**Hand-over after the visit: flow cell with ground spike**

The customer samples monitoring wells. A pump sends water past a multi-sensor sonde until the readings settle; air must stay out. They want a closed flow cell on a spike, planted beside the well. Expect 1,000 a year at a middle price.

**It must fit**
- The sonde: smooth seal bore 38.5 mm, 8 mm deep, then 1-7/16-12 UN thread, 15.8 mm long. Its shoulder stops on the cell's face. The sensors are 33 mm across and reach 140 mm below the thread.
- Hoses of 3/8 inch bore, leaving in any direction relative to each other.
- Their truck plate, with the spike off: two 1/4-20 screws, 50 mm apart.
- A carrying case, 350 x 100 x 80 mm inside, with the spike on.

**In use**
- At 0.25 L/min, the water round the sensors is exchanged once within a minute.
- No bubble may collect at the sensors, and the operator must see them.
- They test for trace metals: no metal may touch the water on its way to the sensors or around them.
- It holds 1.7 bar when a hose kinks, and stands -10 to 60 °C.
- Hoses go on and off without tools, at 30 N or less.
- Between wells it is opened by wet hands, without tools, and every wetted corner is washed with mild detergent and a soft cloth.
- It survives a 150 N push into the ground, and a 100 N sideways pull at its top once planted.
- Under 700 g without the sonde.

**Who makes it**
A machine shop that works plastic and metal bar. There is no money for moulds, and its pipe taps are ISO 7 only.

---

**What the well and the sonde ask for**

The sensors set the inside: more than 33 mm clear, and 140 mm deep below the sonde's thread. One exchange a minute at 0.25 L/min allows 250 mL. Three loads matter:
- Pressure: 1.7 bar on the 45.2 mm tube seal gives 0.17 x 1,605 mm² = 273 N, pushing each end cap off.
- Planting: 150 N along the spike.
- A pull at the top: 100 N x 218 mm of body = 21.8 N m where the spike meets the cell.

**Decisions**

1. **A clear tube between two removable caps.** Gluing the bottom cap on would save a ring, a seal and a clip. But the chamber floor would then lie 158 mm down a 38 mm bore, where a cloth hardly cleans a corner. With both caps off, the tube is open at each end and the floor is 27.7 mm below the base's rim.

2. **Tube: 1-1/2 inch Schedule 80 clear PVC pipe, 48.26 mm outside, 38.1 mm inside.** It leaves 2.5 mm round the sensors. Schedule 40 has a 40.9 mm bore, so the same 41.9 mm O-ring groove would leave 0.5 mm of wall; here 1.9 mm remains. Hoop stress there is 0.17 x 38.1 / (2 x 1.9) = 1.7 MPa. The tube is 143 mm long, which holds the sensors' ends 0.6 mm above the lower locking ring; at 140 mm that ring would hide their last 2.4 mm. It leaves 22.7 mm between the sensors and the base's boss. The chamber below the sonde's thread holds about 198 mL.

3. **Locking rings, not threads on the tube.** If the caps screwed onto the tube, the thread would decide where each port points. Instead each cap pushes on and a separate ring draws it home, so a slack ring lets the cap swivel. The thread is 2-1/4-12 UN, with 0.2 mm of play on diameter so that silt does not jam it.

4. **A spiral retaining ring as the tube's collar.** A solid collar of the same 52.5 mm would not let the locking rings, with their 48.8 mm bores, onto the tube. The steel ring snaps into a groove after them. Under 273 N the groove's flank carries 273 / 125 mm² = 2.2 MPa. The nose is 45 mm, below the ring's free bore of 45.4 mm, so the ring slides past the O-ring groove before a ramp opens it.

5. **One O-ring, 41 x 2, seals each tube end.** The radial gap is (45.2 - 41.9) / 2 = 1.65 mm, a squeeze of 17%. A 15° cone leads it in, after the nose is already guided. The locking ring draws the tube home; it does not set the squeeze.

6. **Water enters from the side, under the sensors.** An inlet on the axis would take the spike's place. The radial inlet faces a 19 mm boss standing in a ring channel, so the flow spreads round the boss before it rises. The channel's floor is level with the bottom of the inlet's 6.4 mm bore, for draining.

7. **The ceiling is level with the crown of the outlet's bore.** The sonde fills its thread down to that height, 23.8 mm below the top face, so air reaches the outlet first.

8. **Bought quick couplings, R1/4, straight through.** Polypropylene bodies with a stainless thumb latch suit wet hands. The latch lies outside the plug's seal, so it stays dry when coupled. The ports are Rp1/4, which the shop can tap, with at least 11 mm of full thread in a 15 mm wall. The hexagon stands 4 mm off the cap, for a spanner.

9. **Grey PVC caps and locking rings, 68 mm across.** The diameter follows from the stack of tube, retaining ring, thread and 5 mm of ring wall. Aluminium caps would touch the sample. They would also add about 1.3 g for each of some 220 cm³, about 290 g in all, and break the mass limit. A diamond knurl gives wet hands their grip.

10. **A screwed-in spike of 7075-T6 aluminium, black anodised.** It comes off so that the base sits flat on the truck plate. A 15 mm shank stands 5 mm deep in the base, with a 1/2-13 UNC stud behind it. If the stud's 10.1 mm neck took the whole side load, it would see 100 x 213 / 101 mm³ = 211 MPa. 7075-T6 yields at about 500 MPa; a PVC spike would break.

11. **Two brass inserts for the truck plate,** 50 mm apart, pressed hot into blind holes. At least 3 mm of PVC stays between the water and any insert or spike hole.

**Making a thousand a year without moulds**

- Base and top: turned from PVC bar in two chuckings, knurled and threaded, then milled and drilled for ports, channel and inserts. The external threads end in 3.3 mm reliefs.
- Locking rings: turned from heavy PVC tube, with a relief behind the thread.
- Tube: cut from pipe, ends turned and grooved. The clear middle is left as extruded.
- Spike: turned from bar, with its tip on a centre, then tumbled and anodised. The thread is cut 0.07 mm small for the coat.
- Bought: O-rings, spiral retaining rings, inserts, couplings and hose plugs.

**Putting it together**

1. Deburr and wash the wetted pieces.
2. Press the inserts hot into the base until flush.
3. Tape the couplings and screw them into base and top.
4. Slide both locking rings onto the tube, back to back.
5. Pass a retaining ring over each nose into its groove, then fit the greased O-rings.
6. Push on the base and tighten its ring; repeat with the top.
7. Leak test with water, dry, and screw in the spike.

**Check against the customer's list**

| Target | Verdict |
|---|---|
| Sonde fits | Met: given bore and thread, 2.5 mm round the sensors, 22.7 mm below them |
| Exchange within a minute at 0.25 L/min | Met by volume: 198 / 250 min = 48 s, even before subtracting the sensors' volume |
| No bubble at the sensors | Air leaves at the top by layout, except about 0.2 mL in the outlet's tapped hole; bubbles that cling to the sensors are to be tested |
| Sensors visible | Missed in part: 99 mm of clear tube shows, down past the sensors' ends, but from the side the top and its locking ring hide the upper 42 mm of the sensors' 140 mm |
| No metal in the water | Met with both hoses coupled |
| 1.7 bar | Stresses are low: 1.7 MPa in the tube's wall and 2.2 MPa at its groove, where PVC yields at about 25 MPa even at 60 °C; tightness to be tested on every cell |
| -10 to 60 °C | To be tested: PVC is softer at 60 °C and brittle in frost, and water left inside would freeze |
| 3/8 inch hoses, any direction | Met: barbed plugs, and caps that swivel |
| Hoses at 30 N or less | Estimated 14 N on the thumb and 21 N to push in; to be tested |
| Opened and washed by hand | Missed in part: the tube, the caps' bores and the open channel can be wiped, but the port threads and the couplings' 6.4 mm bores can only be flushed; ring torque, estimated at up to 2 N m, to be tested wet |
| 150 N push | Met: the spike's shoulder presses on 44 mm² of the base at 3.4 MPa, or about 10 MPa with the stud's tightening (estimated 0.7 N m, about 280 N), below the 25 MPa of hot PVC |
| 100 N at the top | Spike's strength met; the base's seat has no margin at 60 °C (see the weak spots). The soil's hold is doubtful: 21.8 N m / (98.5² / 4 mm²) = 9 N per mm of spike, or 0.9 MPa on its mean width of 10 mm, is more than firm soil bears, so a longer or broader spike must be worked out; tube joints to be tested |
| Truck plate | Met: two 1/4-20 inserts, 50 mm apart |
| Case 350 x 100 x 80 mm | Met only with both ports turned to the same side: 316.5 x 89.4 x 68 mm, latches open; with the ports opposite each other it is 111 mm wide and does not fit |
| Under 700 g | Met: about 560 g |
| Middle price | Not costed: machining, bought parts and assembly are still to be priced at 1,000 a year |

**Hidden sensors, and ports no cloth can reach**

- The customer must say whether the sensors' upper 42 mm may stay hidden; if not, the top and its locking ring must be designed anew, since their knurl and threads would blur the view even in clear PVC.
- May the ports be washed with detergent and a small soft brush instead of a cloth? If not, ports and couplings must be chosen anew.

The model that follows still has the top and locking ring that hide the sensors' upper 42 mm, and the ports that no cloth can reach. Both answers are needed before release.

**Weak spots, the first still open**

- The PVC round the spike is weaker than the spike. Taking 21.8 N m over about 12 mm, between the seat and the middle of the thread, gives 1.8 kN, or 24 MPa on the 15 x 5 mm seat. PVC yields at about 50 MPa when cool, but at about half that at 60 °C, which leaves no margin. Before release the base needs a deeper seat, or a metal sleeve round the shank.
- The couplings have no shut-off valve, so an uncoupled cell runs out.
- A sonde with a shorter thread would leave air under the ceiling.
- Only friction keeps a locking ring tight.
- PVC takes neither solvents nor an autoclave.
- The outlet's tapped hole cuts through the last 3.4 mm of the sonde's thread on one side.

design.py (build123d, millimetres) builds the pieces and their assembly, and ends with product, the parts list, where each made piece names the folder of its shop programs. Its other words: bodies: what moves as one, the first standing still; joins: how the copies of a body hold; joints: a tree, each at 0 in the pose drawn; after: joints that move first; holds_by: the pair that keeps a setting, or hand, or load; loose: taken away before the rest moves; stops: copies that meet at the end of a range; followers: pushed along until they touch; springs: their two ends; order: each copy with the way it comes from, and how far; show: about six seconds of the product at work; stands: false if it is held, hung or bolted down; comes_out: pulls right out; beside: lies by the product; tube: a soft hose that may be pinched shut; prop: only held or worked on; digs: goes into the ground; yearly: how many are made in a year; spec: the ratings, loads, sizes and flows of such a product; turn: leaves its place by turning; aside: pushed off its place meanwhile.

FILE: design.py
"""Flow cell for a water-quality sonde, with a ground spike. Each cell piece is drawn along z, its port toward +x."""
import math

from build123d import *


# Caps and locking rings
CAP_D = 68
KNURL_TEETH, KNURL_RISE, KNURL_DEPTH = 148, 2.1, 0.15  # diamonds round the grip, their length, and how deep they are pressed; their raised points are left off
BEVEL = 3.2
EDGE = 0.3
BASE_L = 31.5
TOP_L = 43.5
RING_L = 21.5
SEAM = 0.6  # stays open, so that the ring draws the tube home
RING_BORE = 48.8
RING_DEPTH = 17  # to the square-edged lip that bears on the retaining ring
UNION_D, UNION_PITCH = 57.15, 25.4 / 12  # 2-1/4-12 UN
SPIGOT_D, SPIGOT_L = UNION_D - 0.2, 13  # its thread is cut small, to run freely with silt on it
RELIEF_W, SPIGOT_RELIEF_D, RING_RELIEF_D = 3.3, 54.1, 57.6
THREAD_LEAD = 1.4
SOCKET_D = 45.2
LEAD_L, LEAD_ANGLE = 2.5, 15  # lead-in for the O-rings of tube and sonde
CHANNEL_W, CHANNEL_R = 9.525, 2.286  # ring channel in the base: spreads the inflow round the spike's boss
SONDE_D, SONDE_PITCH = 36.5, 25.4 / 12  # 1-7/16-12 UN
SONDE_SEAL_D, SONDE_SEAL_L = 38.5, 8  # takes the sonde's own O-ring

# Ports: ISO 7-1, the coupling's taper R1/4 in a parallel Rp1/4, sealed with PTFE tape; taper and tape are not drawn
PORT_D, PORT_PITCH = 13.16, 25.4 / 19
PORT_DRILL, PORT_RUN_OUT = 11.5, 2.5  # the drill, and how far it goes past the tap
INLET_THREAD, OUTLET_THREAD = 16.5, 20  # to the tap's tip: 11 or more of full thread below the countersink
PORT_SINK = 15  # across the countersink at the grip's crown
INLET_AT = 20  # from the base's face
OUTLET_AT = 16.5  # from the top's seam

# Tube: clear 1-1/2 inch Schedule 80 pipe
TUBE_D, BORE = 48.26, 38.1
TUBE_L = 143  # from seam to seam; holds the sensors' ends above the lower locking ring
NOSE_D, NOSE_CHAMFER = 45, 0.6  # smaller than the free retaining ring, which so passes over the gland
LAND_D, LAND_RAMP, LAND_END = 47.6, 2, 20.5  # the ramp opens the retaining ring
ORING_BORE, CORD = 41, 2
GLAND_D, GLAND_W, GLAND_AT = 41.9, 2.7, 8  # 17% squeeze, 2% stretch; the nose is guided before the O-ring meets the lead-in
CLIP_WALL, CLIP_T = 3.3, 1.25  # spiral retaining ring for a 1-7/8 inch shaft, free bore 45.4
CLIP_GROOVE_D, CLIP_GROOVE_W = 45.9, 1.5
CLIP_AT = SEAM + RING_DEPTH - CLIP_T

# Spike
SPIKE_D, SPIKE_L, SPIKE_SHANK, SPIKE_BLEND = 15, 98.5, 12, 100
TIP_D, TIP_R, CENTRE_D = 3.2, 0.6, 1.4  # blunt, with the lathe's centre mark
SEAT_D, SEAT_L = 25.4 * 19 / 32, 5  # the full shank stands in the base and takes side loads
STUD_D, STUD_PITCH, STUD_END = 12.7, 25.4 / 13, 22  # 1/2-13 UNC
STUD_PLAY = 0.07  # class 2A, with room for the anodising
STUD_RELIEF_D, STUD_RELIEF_W, STUD_RELIEF_R, STUD_LEAD = 10.1, 3.2, 1, 1.4
STUD_DRILL, STUD_HOLE, STUD_THREAD, STUD_SINK = 10.8, 28.5, 25.5, 13

# Mounting inserts, 1/4-20 UNC, bought and pressed in hot until their flanges are flush
INSERT_SPACING = 50
MOUNT_D, MOUNT_PITCH, MOUNT_SINK = 6.35, 25.4 / 20, 7.4
FLANGE_D, FLANGE_T = 9.5, 0.6
INSERT_D, INSERT_L = 8, 12.7  # two opposed knurls, 8.5 across, melt into the wall and are drawn at the hole's size
UNDERCUT_D, UNDERCUT_W, UNDERCUT_AT = 7.4, 1.5, 5
PILOT_D, PILOT_L = 7.6, 1.5
INSERT_HOLE, RECESS_D = 14.5, 9.6

# Quick couplings, bought assembled: z runs outward from the hexagon's underside, the thumb tab lies toward +x
COUPLING_AT = 38  # from the cell's axis
NIPPLE_L, FLOW_D = 12.7, 6.4
HEX_AF, HEX_L, HEX_CORNERS = 19.05, 6, 21.8
BARREL_D, BARREL_L, BARREL_R = 18.6, 16, 0.6
MOUTH_D, MOUTH_DEPTH = 11.2, 14  # takes a barbed plug of the 1/4 inch flow series
SEAL_D, SEAL_AT, SEAL_LEAD = 10.6, 9, 1.1  # the plug's O-ring passes the latch freely, and a cone squeezes it into this bore
LIP_GAP = 8.5
LATCH_AT, LATCH_W, LATCH_T, LATCH_PLAY = 14, 13, 0.8, 0.1
LATCH_BITE, LATCH_TRAVEL = 1.4, 1.8  # how far it stands in the bore, and the thumb's stroke
TAB_D, TAB_NECK, TAB_X, TAB_Z, TAB_BEND = 11, 7.5, 12.6, 8.8, 0.8
BOSS_D, SEAT_X = 6.6, 7  # under the tab
SPRING_D, SPRING_WIRE, SPRING_COILS, SPRING_FREE = 4.5, 0.55, 3.5, 7  # fitted 5.6 long
PIN_X, PIN_D, PIN_TIP = -7.5, 1.2, 2.6
PIN_STEP_D, PIN_COLLAR_D, PIN_COLLAR_T = 1.8, 2.3, 0.6
PIN_RISE, PIN_SINK, POCKET_DEPTH = 0.8, 0.5, 9
PIN_SPRING_D, PIN_SPRING_WIRE = 2.1, 0.3  # 12 active coils, free length 9.5
PIN_SPRING_L = POCKET_DEPTH - PIN_RISE - PIN_COLLAR_T

# Hose plug of the couplings' series, barbed for 3/8 inch hose: z runs outward from the flange's face
PLUG_L, PLUG_NOSE_L, PLUG_PLAY, PLUG_CHAMFER = 13.5, 7.5, 0.2, 0.6
PLUG_RING_BORE, PLUG_CORD = 8, 1.5
PLUG_GROOVE_D, PLUG_GLAND_W, PLUG_GLAND_AT = 8.1, 2, -11  # 17% squeeze
CATCH_W, CATCH_AT = 1.5, -PIN_TIP - LATCH_PLAY  # the groove faces the latch as the pin lets it go
PLUG_FLANGE_D, PLUG_FLANGE_T = 18, 3
HOSE_D, STEM_L, BARB_D, BARB_L, BARBS = 9.5, 20, 11, 5, 3

ROLL = 12
TOP_AT = BASE_L + TUBE_L
PLUG_AT = (CAP_D - PLUG_FLANGE_D * math.cos(math.radians(ROLL))) / 2 / math.sin(math.radians(ROLL)) - PLUG_FLANGE_T
KNURL_D = CAP_D - 0.04  # over the diamonds' points
FLOOR = INLET_AT - FLOW_D / 2  # level with the bottom of the inlet's bore, so that the cell drains
SONDE_DEPTH = TOP_L - OUTLET_AT - FLOW_D / 2  # the sonde fills its thread down to the crown of the outlet's bore, so that air leaves
LEAD_R = LEAD_L * math.tan(math.radians(LEAD_ANGLE))
PORT_POINT = PORT_DRILL / 2 / math.tan(math.radians(59))
CENTRE_DEPTH = CENTRE_D / 2 / math.tan(math.radians(30))
UP = (Align.CENTER, Align.CENTER, Align.MIN)
DOWN = (Align.CENTER, Align.CENTER, Align.MAX)


def rim(piece, d, z):
    """The round edge of diameter d at height z."""
    return [e for e in piece.edges().filter_by(GeomType.CIRCLE) if abs(2 * e.radius - d) < 0.01 and abs(e.arc_center.Z - z) < 0.01]


def knurled(piece, start, end):
    """The piece with a diamond knurl on its grip, which runs out through the chamfers at z = start and end."""
    rows = math.ceil((end - start + 2 * KNURL_DEPTH) / (KNURL_RISE / 2))
    levels = [start - CAP_D, *(start - KNURL_DEPTH + row * KNURL_RISE / 2 for row in range(rows + 1)), end + CAP_D]

    def corner(step, row):
        """Points and pits take turns, round the grip and along it."""
        return Vector(KNURL_D / 2 - KNURL_DEPTH * ((step + row) % 2), 0, levels[row]).rotate(Axis.Z, 180 * step / KNURL_TEETH)

    facets = [Face(Wire.make_polygon([corner(row % 2, row), corner(row % 2 + side, row), corner(row % 2, beside)]))
              for row in range(len(levels)) for side in (-1, 1) for beside in (row - 1, row + 1) if 0 <= beside < len(levels)]
    ends = [Face(Wire.make_polygon([corner(step, row) for step in range(2 * KNURL_TEETH)])) for row in (0, len(levels) - 1)]
    bar = Solid(Shell([*(place * facet for place in PolarLocations(0, KNURL_TEETH) for facet in facets), *ends]))
    swarf = Cylinder(CAP_D / 2, 4 * CAP_D) - piece
    return bar - swarf


def cap_blank(length):
    """What base and top share: grip from z = 0, threaded spigot, and the socket for the tube."""
    end = length + SPIGOT_L
    with BuildPart() as cap:
        Cylinder(CAP_D / 2, length, align=UP)
        with Locations((0, 0, length)):
            Cylinder(SPIGOT_RELIEF_D / 2, RELIEF_W, align=UP)
        with Locations((0, 0, end)):
            Cylinder(SPIGOT_D / 2, SPIGOT_L - RELIEF_W, align=DOWN)
            Cylinder(SOCKET_D / 2, SPIGOT_L, align=DOWN, mode=Mode.SUBTRACT)
            Cone(SOCKET_D / 2, SOCKET_D / 2 + LEAD_R, LEAD_L, align=DOWN, mode=Mode.SUBTRACT)
        chamfer(rim(cap, CAP_D, 0), BEVEL)
        chamfer(rim(cap, CAP_D, length), EDGE)
        chamfer(rim(cap, SPIGOT_D, end), THREAD_LEAD)
    return cap.part


def port_hole(z, tapped):
    """A side port toward +x: countersink, thread, and the tap drill's hole with its point."""
    drilled = tapped + PORT_RUN_OUT
    with BuildPart() as hole:
        with BuildSketch(Plane.XZ):
            Polygon((0, 0), (0, -drilled - PORT_POINT), (PORT_DRILL / 2, -drilled), (PORT_DRILL / 2, -tapped), (PORT_D / 2, -tapped),
                    (PORT_D / 2, (PORT_D - PORT_SINK) / 2), (PORT_SINK / 2, 0), align=None)
        revolve(axis=Axis.Z)
    return Plane((CAP_D / 2, 0, z), z_dir=(1, 0, 0)) * hole.part


def make_base():
    blank, inlet = cap_blank(BASE_L), port_hole(INLET_AT, INLET_THREAD)
    with BuildPart() as base:
        add(blank)
        with BuildSketch(Plane.XZ) as channel:
            with Locations((BORE / 2, FLOOR)):
                Rectangle(CHANNEL_W, BASE_L - FLOOR, align=(Align.MAX, Align.MIN))
            fillet(channel.vertices().group_by(Axis.Y)[0], CHANNEL_R)
        revolve(axis=Axis.Z, mode=Mode.SUBTRACT)
        add(inlet, mode=Mode.SUBTRACT)
        with Locations(Rot(180, 0, 0)):
            CounterBoreHole(STUD_DRILL / 2, SEAT_D / 2, SEAT_L, STUD_HOLE)
            with Locations((0, 0, -SEAT_L)):
                CounterSinkHole(STUD_D / 2, STUD_SINK / 2, STUD_THREAD - SEAT_L, counter_sink_angle=90)
            with GridLocations(0, INSERT_SPACING, 1, 2):
                CounterBoreHole(INSERT_D / 2, RECESS_D / 2, FLANGE_T, INSERT_HOLE)
    return knurled(base.part, BEVEL, BASE_L)


def make_top():
    blank, outlet = cap_blank(TOP_L), port_hole(TOP_L - OUTLET_AT, OUTLET_THREAD)
    with BuildPart() as top:
        add(blank)
        with Locations(Rot(180, 0, 0)):
            CounterBoreHole(SONDE_D / 2, SONDE_SEAL_D / 2, SONDE_SEAL_L)
        Cone(SONDE_SEAL_D / 2 + LEAD_R, SONDE_SEAL_D / 2, LEAD_L, align=UP, mode=Mode.SUBTRACT)
        with Locations((0, 0, SONDE_DEPTH)):
            Cylinder(BORE / 2, TOP_L - SONDE_DEPTH, align=UP, mode=Mode.SUBTRACT)
        add(outlet, mode=Mode.SUBTRACT)
    return knurled(top.part, BEVEL, TOP_L)


def make_locking_ring():
    with BuildPart() as ring:
        Cylinder(CAP_D / 2, RING_L, align=UP)
        Hole(RING_BORE / 2)
        Cylinder(UNION_D / 2, RING_DEPTH, align=UP, mode=Mode.SUBTRACT)
        with Locations((0, 0, RING_DEPTH)):
            Cylinder(RING_RELIEF_D / 2, RELIEF_W, align=DOWN, mode=Mode.SUBTRACT)
        chamfer(rim(ring, CAP_D, RING_L), BEVEL)
        chamfer(rim(ring, CAP_D, 0), EDGE)
    return knurled(ring.part, 0, RING_L - BEVEL)


def make_tube():
    with BuildPart() as tube:
        with BuildSketch(Plane.XZ):
            Polygon((BORE / 2, 0), (NOSE_D / 2 - NOSE_CHAMFER, 0), (NOSE_D / 2, NOSE_CHAMFER), (NOSE_D / 2, SPIGOT_L), (LAND_D / 2, SPIGOT_L + LAND_RAMP),
                    (LAND_D / 2, LAND_END), (TUBE_D / 2, LAND_END + NOSE_CHAMFER), (TUBE_D / 2, TUBE_L / 2), (BORE / 2, TUBE_L / 2), align=None)
            with Locations((GLAND_D / 2, GLAND_AT)):
                Rectangle(CORD, GLAND_W, align=(Align.MIN, Align.CENTER), mode=Mode.SUBTRACT)
            with Locations((CLIP_GROOVE_D / 2, CLIP_AT)):
                Rectangle(CLIP_WALL, CLIP_GROOVE_W, align=Align.MIN, mode=Mode.SUBTRACT)
        revolve(axis=Axis.Z)
        mirror(about=Plane.XY.offset(TUBE_L / 2))
    return tube.part


def spike_outline():
    """Half section of the spike without its stud: the base's face at z = 0, tip toward -z."""
    with BuildSketch() as outline:
        Polygon((0, -SPIKE_L), (TIP_D / 2, -SPIKE_L), (SPIKE_D / 2, -SPIKE_SHANK), (SPIKE_D / 2, SEAT_L), (0, SEAT_L), align=None)
        fillet(outline.vertices().sort_by_distance((SPIKE_D / 2, -SPIKE_SHANK))[0], SPIKE_BLEND)
        fillet(outline.vertices().sort_by_distance((TIP_D / 2, -SPIKE_L))[0], TIP_R)
    return outline.sketch


def make_spike():
    outline, stud = spike_outline(), STUD_D - STUD_PLAY
    with BuildPart() as spike:
        with BuildSketch(Plane.XZ):
            add(outline)
            Rectangle(stud / 2, STUD_END, align=Align.MIN)
            with Locations((STUD_RELIEF_D / 2, SEAT_L)):
                RectangleRounded(SPIKE_D, STUD_RELIEF_W, STUD_RELIEF_R, align=Align.MIN, mode=Mode.SUBTRACT)
        revolve(axis=Axis.Z)
        chamfer(rim(spike, stud, STUD_END), STUD_LEAD)
        with Locations((0, 0, -SPIKE_L)):
            Cone(CENTRE_D / 2, 0, CENTRE_DEPTH, align=UP, mode=Mode.SUBTRACT)
    return spike.part


def make_insert():
    with BuildPart() as insert:
        with BuildSketch(Plane.XZ):
            Polygon((0, 0), (FLANGE_D / 2, 0), (FLANGE_D / 2, FLANGE_T), (INSERT_D / 2, FLANGE_T), (INSERT_D / 2, INSERT_L - PILOT_L),
                    (PILOT_D / 2, INSERT_L), (0, INSERT_L), align=None)
            with Locations((UNDERCUT_D / 2, UNDERCUT_AT)):
                Rectangle(UNDERCUT_W, UNDERCUT_W, align=Align.MIN, mode=Mode.SUBTRACT)
        revolve(axis=Axis.Z)
        with Locations(Rot(180, 0, 0)):
            CounterSinkHole(MOUNT_D / 2, MOUNT_SINK / 2, counter_sink_angle=90)
    return insert.part


def make_o_ring():
    """As stretched onto its gland."""
    with BuildPart() as ring:
        Torus((GLAND_D + CORD) / 2, CORD / 2)
    return ring.part


def make_retaining_ring():
    """As it clings to its groove."""
    with BuildPart() as ring:  # the two turns of flat wire are drawn as one
        Cylinder(CLIP_GROOVE_D / 2 + CLIP_WALL, CLIP_T, align=UP)
        Hole(CLIP_GROOVE_D / 2)
    return ring.part


def make_coupling_body():
    with BuildPart() as body:
        Cylinder(HEX_CORNERS / 2, HEX_L, align=UP)
        chamfer(body.edges().filter_by(GeomType.CIRCLE), (HEX_CORNERS - BARREL_D) / 3)
        with BuildSketch():
            RegularPolygon(HEX_AF / 2, 6, major_radius=False, rotation=30)
        extrude(amount=HEX_L, mode=Mode.INTERSECT)
        Cylinder(BARREL_D / 2, BARREL_L, align=UP)
        fillet(rim(body, BARREL_D, BARREL_L), BARREL_R)
        Cylinder(PORT_D / 2, NIPPLE_L, align=DOWN)
        with BuildSketch(Plane.XZ):  # the three turns of thread that stay outside the port, as rings
            with Locations(*[(PORT_D / 2, -(turn + 0.5) * PORT_PITCH) for turn in range(3)]):
                RegularPolygon(0.6 * PORT_PITCH, 3, rotation=180)
        revolve(axis=Axis.Z, mode=Mode.SUBTRACT)
        with Locations(Plane((SEAT_X, 0, TAB_Z), z_dir=(1, 0, 0))):
            Cylinder(BOSS_D / 2, TAB_X - LATCH_TRAVEL - SEAT_X, align=UP)
            Cylinder(SPRING_D / 2 + 2 * LATCH_PLAY, TAB_X, align=UP, mode=Mode.SUBTRACT)
        with Locations((0, 0, BARREL_L)):
            CounterBoreHole(FLOW_D / 2, SEAL_D / 2, MOUTH_DEPTH)
        with Locations((0, 0, SEAL_AT + SEAL_LEAD)):
            Cylinder(MOUTH_D / 2, BARREL_L, align=UP, mode=Mode.SUBTRACT)
            Cone(SEAL_D / 2, MOUTH_D / 2, SEAL_LEAD, align=DOWN, mode=Mode.SUBTRACT)
        with Locations((0, 0, LATCH_AT - LATCH_PLAY)):
            Box(BARREL_D, LATCH_W + 2 * LATCH_PLAY, LATCH_T + 2 * LATCH_PLAY, align=UP, mode=Mode.SUBTRACT)
            Box(BARREL_D, LIP_GAP, BARREL_L, align=UP, mode=Mode.SUBTRACT)
        with Locations((PIN_X, 0, LATCH_AT)):
            Cylinder((PIN_COLLAR_D + LATCH_PLAY) / 2, POCKET_DEPTH, align=DOWN, mode=Mode.SUBTRACT)
    return body.part


def make_thumb_latch():
    """Drawn shut: the hole's edge stands in the bore, and the pin's neck lies at the keyhole's narrow end."""
    with BuildPart() as latch:
        with BuildSketch(Plane.XY.offset(LATCH_AT)):
            Circle(BARREL_D / 2)
            with Locations((LATCH_BITE, 0)):
                Circle(BARREL_D / 2)
            Rectangle(2 * TAB_X, LATCH_W, mode=Mode.INTERSECT)
            Rectangle(TAB_X + LATCH_T, TAB_NECK, align=(Align.MIN, Align.CENTER))
            with Locations(((LATCH_BITE + LATCH_TRAVEL) / 2, 0)):  # oblong: the bore is clear from the end of the bite to the stop
                SlotCenterToCenter(LATCH_TRAVEL - LATCH_BITE, MOUTH_D, mode=Mode.SUBTRACT)
            for start, width in (0, PIN_D), (LATCH_BITE, PIN_STEP_D):
                with Locations((PIN_X + (start + LATCH_TRAVEL) / 2, 0)):
                    SlotCenterToCenter(LATCH_TRAVEL - start, width + LATCH_PLAY, mode=Mode.SUBTRACT)
        extrude(amount=LATCH_T)
        with BuildSketch(Plane.YZ.offset(TAB_X)):
            with Locations((0, TAB_Z)):
                Circle(TAB_D / 2)
                Rectangle(TAB_NECK, LATCH_AT - TAB_Z, align=(Align.CENTER, Align.MIN))
            with Locations((0, LATCH_AT)):
                Rectangle(TAB_D, TAB_D, align=(Align.CENTER, Align.MIN), mode=Mode.SUBTRACT)
        extrude(amount=LATCH_T)
        for x, z, radius in (TAB_X, LATCH_AT, TAB_BEND), (TAB_X + LATCH_T, LATCH_AT + LATCH_T, TAB_BEND + LATCH_T):
            fillet(latch.edges().filter_by(Axis.Y).sort_by_distance((x, 0, z))[0], radius)
    return latch.part


def make_latch_pin():
    """z = 0 is the step that bears under the latch, and rises into its keyhole to hold it open."""
    with BuildPart() as pin:
        Cylinder(PIN_D / 2, PIN_TIP, align=UP)
        Cylinder(PIN_STEP_D / 2, PIN_RISE, align=DOWN)
        Cylinder(PIN_D / 2, POCKET_DEPTH - PIN_SINK, align=DOWN)
        with Locations((0, 0, -PIN_RISE)):
            Cylinder(PIN_COLLAR_D / 2, PIN_COLLAR_T, align=DOWN)
        fillet(rim(pin, PIN_D, PIN_TIP), PIN_D / 4)
    return pin.part


def coil(d, wire, length):
    with BuildPart() as spring:
        Cylinder(d / 2, length, align=UP)
        Hole(d / 2 - wire)
    return spring.part


def make_latch_spring():
    return coil(SPRING_D, SPRING_WIRE, TAB_X - SEAT_X)


def make_pin_spring():
    return coil(PIN_SPRING_D, PIN_SPRING_WIRE, PIN_SPRING_L)


def make_hose_plug():
    barrel, nose = MOUTH_D - PLUG_PLAY, SEAL_D - PLUG_PLAY
    with BuildPart() as plug:
        with BuildSketch(Plane.XZ):
            Polygon((0, 0), (0, -PLUG_L), (nose / 2, -PLUG_L), (nose / 2, PLUG_NOSE_L - PLUG_L),
                    (barrel / 2, PLUG_NOSE_L - PLUG_L + SEAL_LEAD), (barrel / 2, 0), align=None)
            for start, width in (PLUG_GLAND_AT - PLUG_GLAND_W / 2, PLUG_GLAND_W), (CATCH_AT, CATCH_W):
                with Locations((PLUG_GROOVE_D / 2, start)):
                    Rectangle(barrel, width, align=Align.MIN, mode=Mode.SUBTRACT)
        revolve(axis=Axis.Z)
        chamfer(rim(plug, nose, -PLUG_L), PLUG_CHAMFER)
        Cylinder(PLUG_FLANGE_D / 2, PLUG_FLANGE_T, align=UP)
        Cylinder(HOSE_D / 2, PLUG_FLANGE_T + STEM_L, align=UP)
        with Locations(*[(0, 0, PLUG_FLANGE_T + STEM_L - barb * BARB_L) for barb in range(BARBS)]):
            Cone(BARB_D / 2, HOSE_D / 2, BARB_L, align=DOWN)
        Hole(FLOW_D / 2)
    return plug.part


def make_plug_o_ring():
    """As stretched onto its gland."""
    with BuildPart() as ring:
        Torus((PLUG_GROOVE_D + PLUG_CORD) / 2, PLUG_CORD / 2)
    return ring.part


CELL = Pos(0, 0, CAP_D / 2) * Rot(0, ROLL, 0) * Rot(-90, 0, 0)
ENDS = [CELL * Pos(0, 0, BASE_L), CELL * Pos(0, 0, TOP_AT) * Rot(180, 0, 0)]  # z looks into the tube
PORTS = [CELL * Plane((COUPLING_AT, 0, z), x_dir=(0, 0, 1), z_dir=(1, 0, 0)).location for z in (INLET_AT, TOP_AT + OUTLET_AT)]
PLUG = PORTS[0] * Pos(0, 0, PLUG_AT - COUPLING_AT)

if __name__ == "__main__":
    ring, insert, o_ring, clip = make_locking_ring(), make_insert(), make_o_ring(), make_retaining_ring()
    body, latch, pin = make_coupling_body(), make_thumb_latch(), make_latch_pin()
    latch_spring, pin_spring = make_latch_spring(), make_pin_spring()
    assembly = Compound(children=[
        ENDS[0] * make_tube(),  # Tube-1
        CELL * make_base(),  # Base-1
        ENDS[1] * Pos(0, 0, -TOP_L) * make_top(),  # Top-1
        CELL * make_spike(),  # Spike-1
        *[end * Pos(0, 0, SEAM) * ring for end in ENDS],  # Locking ring
        *[end * Pos(0, 0, CLIP_AT) * clip for end in ENDS],  # Retaining ring
        *[end * Pos(0, 0, GLAND_AT) * o_ring for end in ENDS],  # O-ring
        *[CELL * Pos(0, side * INSERT_SPACING / 2, 0) * insert for side in (-1, 1)],  # Insert
        *[port * body for port in PORTS],  # Coupling body
        *[port * latch for port in PORTS],  # Thumb latch
        *[port * Pos(PIN_X, 0, LATCH_AT) * pin for port in PORTS],  # Latch pin
        *[port * Pos(SEAT_X, 0, TAB_Z) * Rot(0, 90, 0) * latch_spring for port in PORTS],  # Latch spring
        *[port * Pos(PIN_X, 0, LATCH_AT - POCKET_DEPTH) * pin_spring for port in PORTS],  # Pin spring
        PLUG * make_hose_plug(),  # Hose plug-1
        PLUG * Pos(0, 0, PLUG_GLAND_AT) * make_plug_o_ring(),  # Plug O-ring-1
    ])


def at(place, x=0, y=0, z=0):
    return list((place * Pos(x, y, z)).position)


def thread(male, d, pitch, start, end):
    return {"male": male, "d": d, "pitch": pitch, "from": start, "to": end}


def cap_threads(length, port, tapped):
    return [thread(True, SPIGOT_D, UNION_PITCH, [0, 0, length + SPIGOT_L], [0, 0, length + RELIEF_W]),
            thread(False, PORT_D, PORT_PITCH, [CAP_D / 2, 0, port], [CAP_D / 2 - tapped, 0, port])]


COUPLING_PIECES = ["Coupling body", "Thumb latch", "Latch pin", "Latch spring", "Pin spring"]
GREY = "#59616b plastic"
OUT = [math.cos(math.radians(ROLL)), 0, -math.sin(math.radians(ROLL))]
STACK = ["base", "tube", "top"]
SIDES = [(1, "base", "Base-1", 1), (2, "top", "Top-1", -1)]  # number, body, cap, and the way along y into the tube
RING_FREE = 5 * 360  # the thread lets go
RING_OFF = 7 * 360  # clear of the spigot
PULL = SPIGOT_L + SEAM
SPIKE_OFF = math.ceil(360 * (STUD_END - SEAT_L) / STUD_PITCH)
SONDE_HOME = round(360 * (SONDE_DEPTH - SONDE_SEAL_L) / SONDE_PITCH)
PLUG_HOME = round(COUPLING_AT + LATCH_AT + PIN_TIP - PLUG_AT, 2)  # the flange has pushed the pin down, and the latch shuts
BAR = 1.7
USUAL = "estimated from usual values"
SHEAR_MODULUS = 70000  # stainless spring wire
SPRING_RATE = SHEAR_MODULUS * SPRING_WIRE**4 / (8 * (SPRING_D - SPRING_WIRE) ** 3 * SPRING_COILS)
THUMB = [[x, round(1.15 * SPRING_RATE * (SPRING_FREE - TAB_X + SEAT_X + x), 1)] for x in (0, LATCH_TRAVEL)]  # with the grooves' friction
COUPLING = f"quick coupling body R1/4, straight through, polypropylene, stainless thumb latch sprung {THUMB[0][1]:g} to {THUMB[1][1]:g} N"
HOSE_PLUG = f"quick coupling plug, 3/8 inch hose barb, straight through, polypropylene, with O-ring {PLUG_RING_BORE}x{PLUG_CORD}"
PLUG_COPIES = ["Hose plug-1", "Plug O-ring-1"]


def act(name, joint, grip, place, hold, by, curve, source="worked"):
    return {"act": name, "joint": joint, "from": curve[0][0], "to": curve[-1][0], "grip": grip, "at": place, "hold": hold, "by": by, "curve": curve, "source": source}


def mate_act(name, mate, grip, place, by, curve):
    return {"act": name, "mate": mate, "grip": grip, "at": place, "by": by, "curve": curve, "source": USUAL}


def ring_act(name, n, cap, curve):
    ring = f"Locking ring-{n}"
    return act(name, f"ring {n}", ring, at(ENDS[n - 1], y=CAP_D / 2, z=RING_L / 2), cap, [[ring, cap], [ring, f"Retaining ring-{n}"]], curve, USUAL)


ON_TUBE = at(ENDS[0], y=TUBE_D / 2, z=TUBE_L / 2)
UNDO = [[0, 1000], [20, 60], [RING_FREE, 20]]
SEAL_DRAG = [[0, 50], [1, 40], [2.5, 40], [4.5, 0], [PULL, 0]]
PLUG_PUSH = [[PLUG_L, 0], [4.4, 0], [3.6, 18], [3, 9.5], [PIN_RISE, 9.5],  # by the way still to go: the O-ring enters its bore,
             [0.7, 19.5], [0, 20.5], [-0.1, 15], [-PIN_SINK, 15.5]]  # the flange pushes the pin down, and the latch clicks
ACTS = [
    act("screw in the spike", "spike", "Spike-1", at(CELL, SPIKE_D / 2, 0, -SPIKE_SHANK / 2), "Base-1", [["Spike-1", "Base-1"]], [[SPIKE_OFF, 10], [30, 40], [0, 700]], USUAL),
    mate_act("screw in the sonde", "sonde", "Top-1", at(CELL, z=TOP_AT + TOP_L), ["the sonde's O-ring", "grease"],
             [[0, 30], [SONDE_HOME - 720, 60], [SONDE_HOME - 450, 400], [SONDE_HOME - 30, 400], [SONDE_HOME, 1500]]),
    act("push in a hose plug", "plug", "Hose plug-1", at(PLUG, x=PLUG_FLANGE_D / 2, z=PLUG_FLANGE_T / 2), "Base-1",
        [["Plug O-ring-1", "Coupling body-1"], ["Hose plug-1", "Latch pin-1"], "Pin spring-1"], [[PLUG_HOME + way, newtons] for way, newtons in PLUG_PUSH]),
    mate_act("plant the cell", "soil", "Base-1", at(CELL, y=CAP_D / 2, z=BASE_L / 2), ["soil"], [[0, 5], [40, 35], [SPIKE_L, 120]]),
    *[act(f"press the {cap}'s thumb latch", f"latch {n}", f"Thumb latch-{n}", at(PORTS[n - 1], TAB_X + LATCH_T, 0, TAB_Z), copy, [f"Latch spring-{n}"], THUMB)
      for n, cap, copy, _ in SIDES],
    ring_act("undo the base's ring", 1, "Base-1", UNDO),
    act("pull the tube from the base", "socket 1.slide", "Tube-1", ON_TUBE, "Base-1", [["O-ring-1", "Base-1"]], SEAL_DRAG),
    ring_act("undo the top's ring", 2, "Top-1", UNDO),
    act("pull the top from the tube", "socket 2.slide", "Top-1", at(ENDS[1], y=CAP_D / 2, z=-TOP_L / 2), "Tube-1", [["O-ring-2", "Top-1"]], SEAL_DRAG),
    act("push the tube home", "socket 1.slide", "Tube-1", ON_TUBE, "Base-1", [["O-ring-1", "Base-1"]], [[PULL, 0], [4.5, 0], [3, 60], [2, 40], [0, 40]]),
    ring_act("tighten the ring", 1, "Base-1", [[RING_FREE, 20], [25, 60], [0, 1500]]),
]

product = {
    "name": "Sonde flow cell with mounting spike",
    "yearly": 1000,
    "pieces": {
        "Tube": {"folder": "tube", "material": "PVC", "finish": "clear pale blue"},
        "Base": {"folder": "base", "material": "PVC", "finish": GREY,
                 "threads": [*cap_threads(BASE_L, INLET_AT, INLET_THREAD), thread(False, STUD_D, STUD_PITCH, [0, 0, SEAT_L], [0, 0, STUD_THREAD])]},
        "Top": {"folder": "top", "material": "PVC", "finish": GREY,
                "threads": [*cap_threads(TOP_L, TOP_L - OUTLET_AT, OUTLET_THREAD), thread(False, SONDE_D, SONDE_PITCH, [0, 0, SONDE_SEAL_L], [0, 0, SONDE_DEPTH])]},
        "Locking ring": {"folder": "locking_ring", "material": "PVC", "finish": GREY,
                         "threads": [thread(False, UNION_D, UNION_PITCH, [0, 0, 0], [0, 0, RING_DEPTH - RELIEF_W])]},
        "Spike": {"folder": "spike", "material": "aluminium 7075-T6", "finish": "black anodised",
                  "threads": [thread(True, STUD_D - STUD_PLAY, STUD_PITCH, [0, 0, STUD_END], [0, 0, SEAT_L + STUD_RELIEF_W])]},
        "Insert": {"bought": "heat-set insert 1/4-20 x 12.7, flanged, knurled", "material": "brass C360", "finish": "brass", "grams": 2.3,
                   "threads": [thread(False, MOUNT_D, MOUNT_PITCH, [0, 0, 0], [0, 0, INSERT_L])]},
        "O-ring": {"bought": f"ORING {ORING_BORE}x{CORD}", "material": "rubber NBR", "finish": "black rubber"},
        "Retaining ring": {"bought": "spiral retaining ring, external, two turns, for a 1-7/8 inch shaft", "material": "stainless spring steel 301", "finish": "stainless steel", "grams": 5},
        "Coupling body": {"bought": COUPLING, "material": "PP", "finish": "#f1e4c3 plastic", "grams": 4,
                          "threads": [thread(True, PORT_D, PORT_PITCH, [0, 0, -NIPPLE_L], [0, 0, 0])]},
        "Thumb latch": {"bought": COUPLING, "material": "stainless steel 316", "finish": "stainless steel", "grams": 1.6},
        "Latch pin": {"bought": COUPLING, "material": "stainless steel 316", "finish": "stainless steel", "grams": 0.1},
        "Latch spring": {"bought": COUPLING, "material": "stainless steel 316", "finish": "stainless steel", "grams": 0.1},
        "Pin spring": {"bought": COUPLING, "material": "stainless steel 316", "finish": "stainless steel", "grams": 0.03},
        "Hose plug": {"bought": HOSE_PLUG, "material": "PP", "finish": "#f1e4c3 plastic", "grams": 2, "prop": True},
        "Plug O-ring": {"bought": HOSE_PLUG, "material": "rubber NBR", "finish": "black rubber", "grams": 0.07, "prop": True},
    },
    "bodies": {
        "base": ["Base-1", "Insert-1", "Insert-2", "Coupling body-1", "Latch spring-1", "Pin spring-1"],
        "tube": ["Tube-1", "O-ring-1", "O-ring-2", "Retaining ring-1", "Retaining ring-2"],
        "top": ["Top-1", "Coupling body-2", "Latch spring-2", "Pin spring-2"],
        "spike": ["Spike-1"],
        "plug": PLUG_COPIES,
        **{f"{name} {n}": [f"{piece}-{n}"] for n in (1, 2) for name, piece in (("ring", "Locking ring"), ("latch", "Thumb latch"), ("pin", "Latch pin"))},
    },
    "joins": [[f"Insert-{n}", "Base-1", "press"] for n in (1, 2)] + [[f"Retaining ring-{n}", "Tube-1", "snap"] for n in (1, 2)],
    # A cap swivels as soon as its ring is slack; once undone, both rings stay captive on the tube, not with their caps
    "joints": [joint for n, cap, copy, way in SIDES for joint in (
        {"name": f"socket {n}", "type": "turn-slide", "on": STACK[n - 1], "moves": STACK[n], "at": at(ENDS[n - 1]), "axis": [0, 1, 0],
         "range": {"slide": [0, PULL], "turn": [-180, 180]}, "after": {f"ring {n}": RING_OFF}, "comes_out": True, "holds_by": [f"O-ring-{n}", copy]},
        {"name": f"ring {n}", "type": "screw", "on": cap, "moves": f"ring {n}", "at": at(ENDS[n - 1]), "axis": [0, way, 0],
         "pitch": UNION_PITCH, "range": [0, RING_OFF], "comes_out": True},
        {"name": f"latch {n}", "type": "slide", "on": cap, "moves": f"latch {n}", "at": at(PORTS[n - 1], z=LATCH_AT), "axis": [0, -1, 0],
         "range": [0, LATCH_TRAVEL]},
        {"name": f"pin {n}", "type": "slide", "on": cap, "moves": f"pin {n}", "at": at(PORTS[n - 1], PIN_X, z=LATCH_AT), "axis": OUT,
         "range": [-PIN_SINK, PIN_RISE], "after": {f"latch {n}": LATCH_TRAVEL}},
    )] + [{"name": "spike", "type": "screw", "on": "base", "moves": "spike", "at": at(CELL), "axis": [0, -1, 0],
           "pitch": STUD_PITCH, "range": [0, SPIKE_OFF], "comes_out": True},
          {"name": "plug", "type": "slide", "on": "base", "moves": "plug", "at": at(PORTS[0], z=SEAL_AT), "axis": OUT,
           "range": [PLUG_HOME - PIN_SINK, 0], "after": {"latch 1": LATCH_TRAVEL}, "loose": True, "holds_by": ["Plug O-ring-1", "Coupling body-1"]}],
    "followers": [{"joint": "pin 1", "between": ["Latch pin-1", "Hose plug-1", "Thumb latch-1"], "toward": 1},
                  {"joint": "pin 2", "between": ["Latch pin-2", "Thumb latch-2"], "toward": 1}],
    "stops": [stop for n, cap, copy, way in SIDES for stop in (
        {"joint": f"ring {n}", "at": 0, "between": [f"Locking ring-{n}", f"Retaining ring-{n}"]},
        {"joint": f"socket {n}.slide", "at": 0, "between": [copy, "Tube-1"]},
        {"joint": f"latch {n}", "at": 0, "between": [f"Thumb latch-{n}", f"Latch pin-{n}"]},
        {"joint": f"latch {n}", "at": LATCH_TRAVEL, "between": [f"Thumb latch-{n}", f"Coupling body-{n}"]},
        {"joint": f"pin {n}", "at": -PIN_SINK, "between": [f"Latch pin-{n}", f"Coupling body-{n}"]},
        {"joint": f"pin {n}", "at": PIN_RISE, "between": [f"Latch pin-{n}", f"Thumb latch-{n}"]},
    )] + [{"joint": "spike", "at": 0, "between": ["Spike-1", "Base-1"]},
          {"joint": "plug", "at": PLUG_HOME - PIN_SINK, "between": ["Hose plug-1", "Latch pin-1"]}],
    "springs": [spring for (n, cap, copy, way), port in zip(SIDES, PORTS) for spring in (
        {"copy": f"Latch spring-{n}", "from": [cap, at(port, SEAT_X, z=TAB_Z)], "to": [f"latch {n}", at(port, TAB_X, z=TAB_Z)]},
        {"copy": f"Pin spring-{n}", "from": [cap, at(port, PIN_X, z=LATCH_AT - POCKET_DEPTH)],
         "to": [f"pin {n}", at(port, PIN_X, z=LATCH_AT - POCKET_DEPTH + PIN_SPRING_L)]},
    )],
    # Each locking ring waits further along the tube until its cap is pushed home, and is then screwed on
    "order": [
        {"group": "base", "steps": [{"put": ["Base-1"]}, {"put": ["Insert-1", "Insert-2"], "from": [0, -1, 0], "travel": 15},
                                    {"put": [f"{piece}-1" for piece in COUPLING_PIECES], "from": OUT, "travel": 15}]},
        {"group": "top", "steps": [{"put": ["Top-1"]}, {"put": [f"{piece}-2" for piece in COUPLING_PIECES], "from": OUT, "travel": 15}]},
        {"put": ["Tube-1"]},
        *[{"put": [f"{piece}-{n}"], "from": [0, -way, 0], "travel": 25} for piece in ("Locking ring", "Retaining ring", "O-ring") for n, _, _, way in SIDES],
        *[{"put": [f"@{cap}"], "from": [0, -way, 0], "travel": 20, "aside": {f"Locking ring-{n}": [0, way * SPIGOT_L, 0]}} for n, cap, _, way in SIDES],
        {"put": ["Spike-1"], "from": [0, -1, 0], "travel": 25},
        {"put": PLUG_COPIES, "from": [0, 0, 1], "travel": 20},
    ],
    "show": [
        {"move": {"latch 1": LATCH_TRAVEL, "latch 2": LATCH_TRAVEL}, "seconds": 0.4},
        {"move": {"plug": PLUG_HOME}, "seconds": 0.7},
        {"move": {"latch 1": 0}, "seconds": 0.2},
        {"move": {"latch 1": LATCH_TRAVEL}, "seconds": 0.4},
        {"move": {"plug": 0}, "seconds": 0.5},
        {"move": {"ring 1": RING_OFF, "ring 2": RING_OFF, "spike": SPIKE_OFF}, "seconds": 1.3},
        {"move": {"socket 1.slide": PULL, "socket 2.slide": PULL}, "seconds": 0.6},
        {"move": {"socket 1.slide": 0, "socket 2.slide": 0}, "seconds": 0.6},
        {"move": {"ring 1": 0, "ring 2": 0, "spike": 0}, "seconds": 1.3},
        {"move": {"latch 1": 0, "latch 2": 0}, "seconds": 0.3},
    ],
    "stands": False,
    "digs": ["Spike-1"],
    "beside": PLUG_COPIES,
    "spec": {
        "size": [None, SPIKE_L + TOP_AT + TOP_L, CAP_D],
        "grams": 560,
        "mates": [["Insert-1", "1/4-20"]],
        "wetted": ["Base-1", "Tube-1", "Top-1", "O-ring-1", "O-ring-2", "Coupling body-1", "Coupling body-2"],
        "meets": ["water"],
        "range_c": [-10, 60],
        "bar": BAR,
        "flows": [{"of": "water", "bar": BAR, "in": at(PORTS[0], z=HEX_L), "out": at(PORTS[1], z=HEX_L), "bore": 6}],
        "loads": [{"in": "Tube-1", "bar": BAR}, {"on": "Spike-1", "newtons": 150, "way": [0, 1, 0], "at": at(CELL, z=-SPIKE_L)},
                  {"on": "Spike-1", "newtons": 150, "way": [1, 0, 0], "at": at(CELL, z=-SPIKE_L)},
                  {"joint": "ring 1", "newton_metres": 2}, {"joint": "latch 1", "newtons": 20}],
        "acts": ACTS,
    },
}
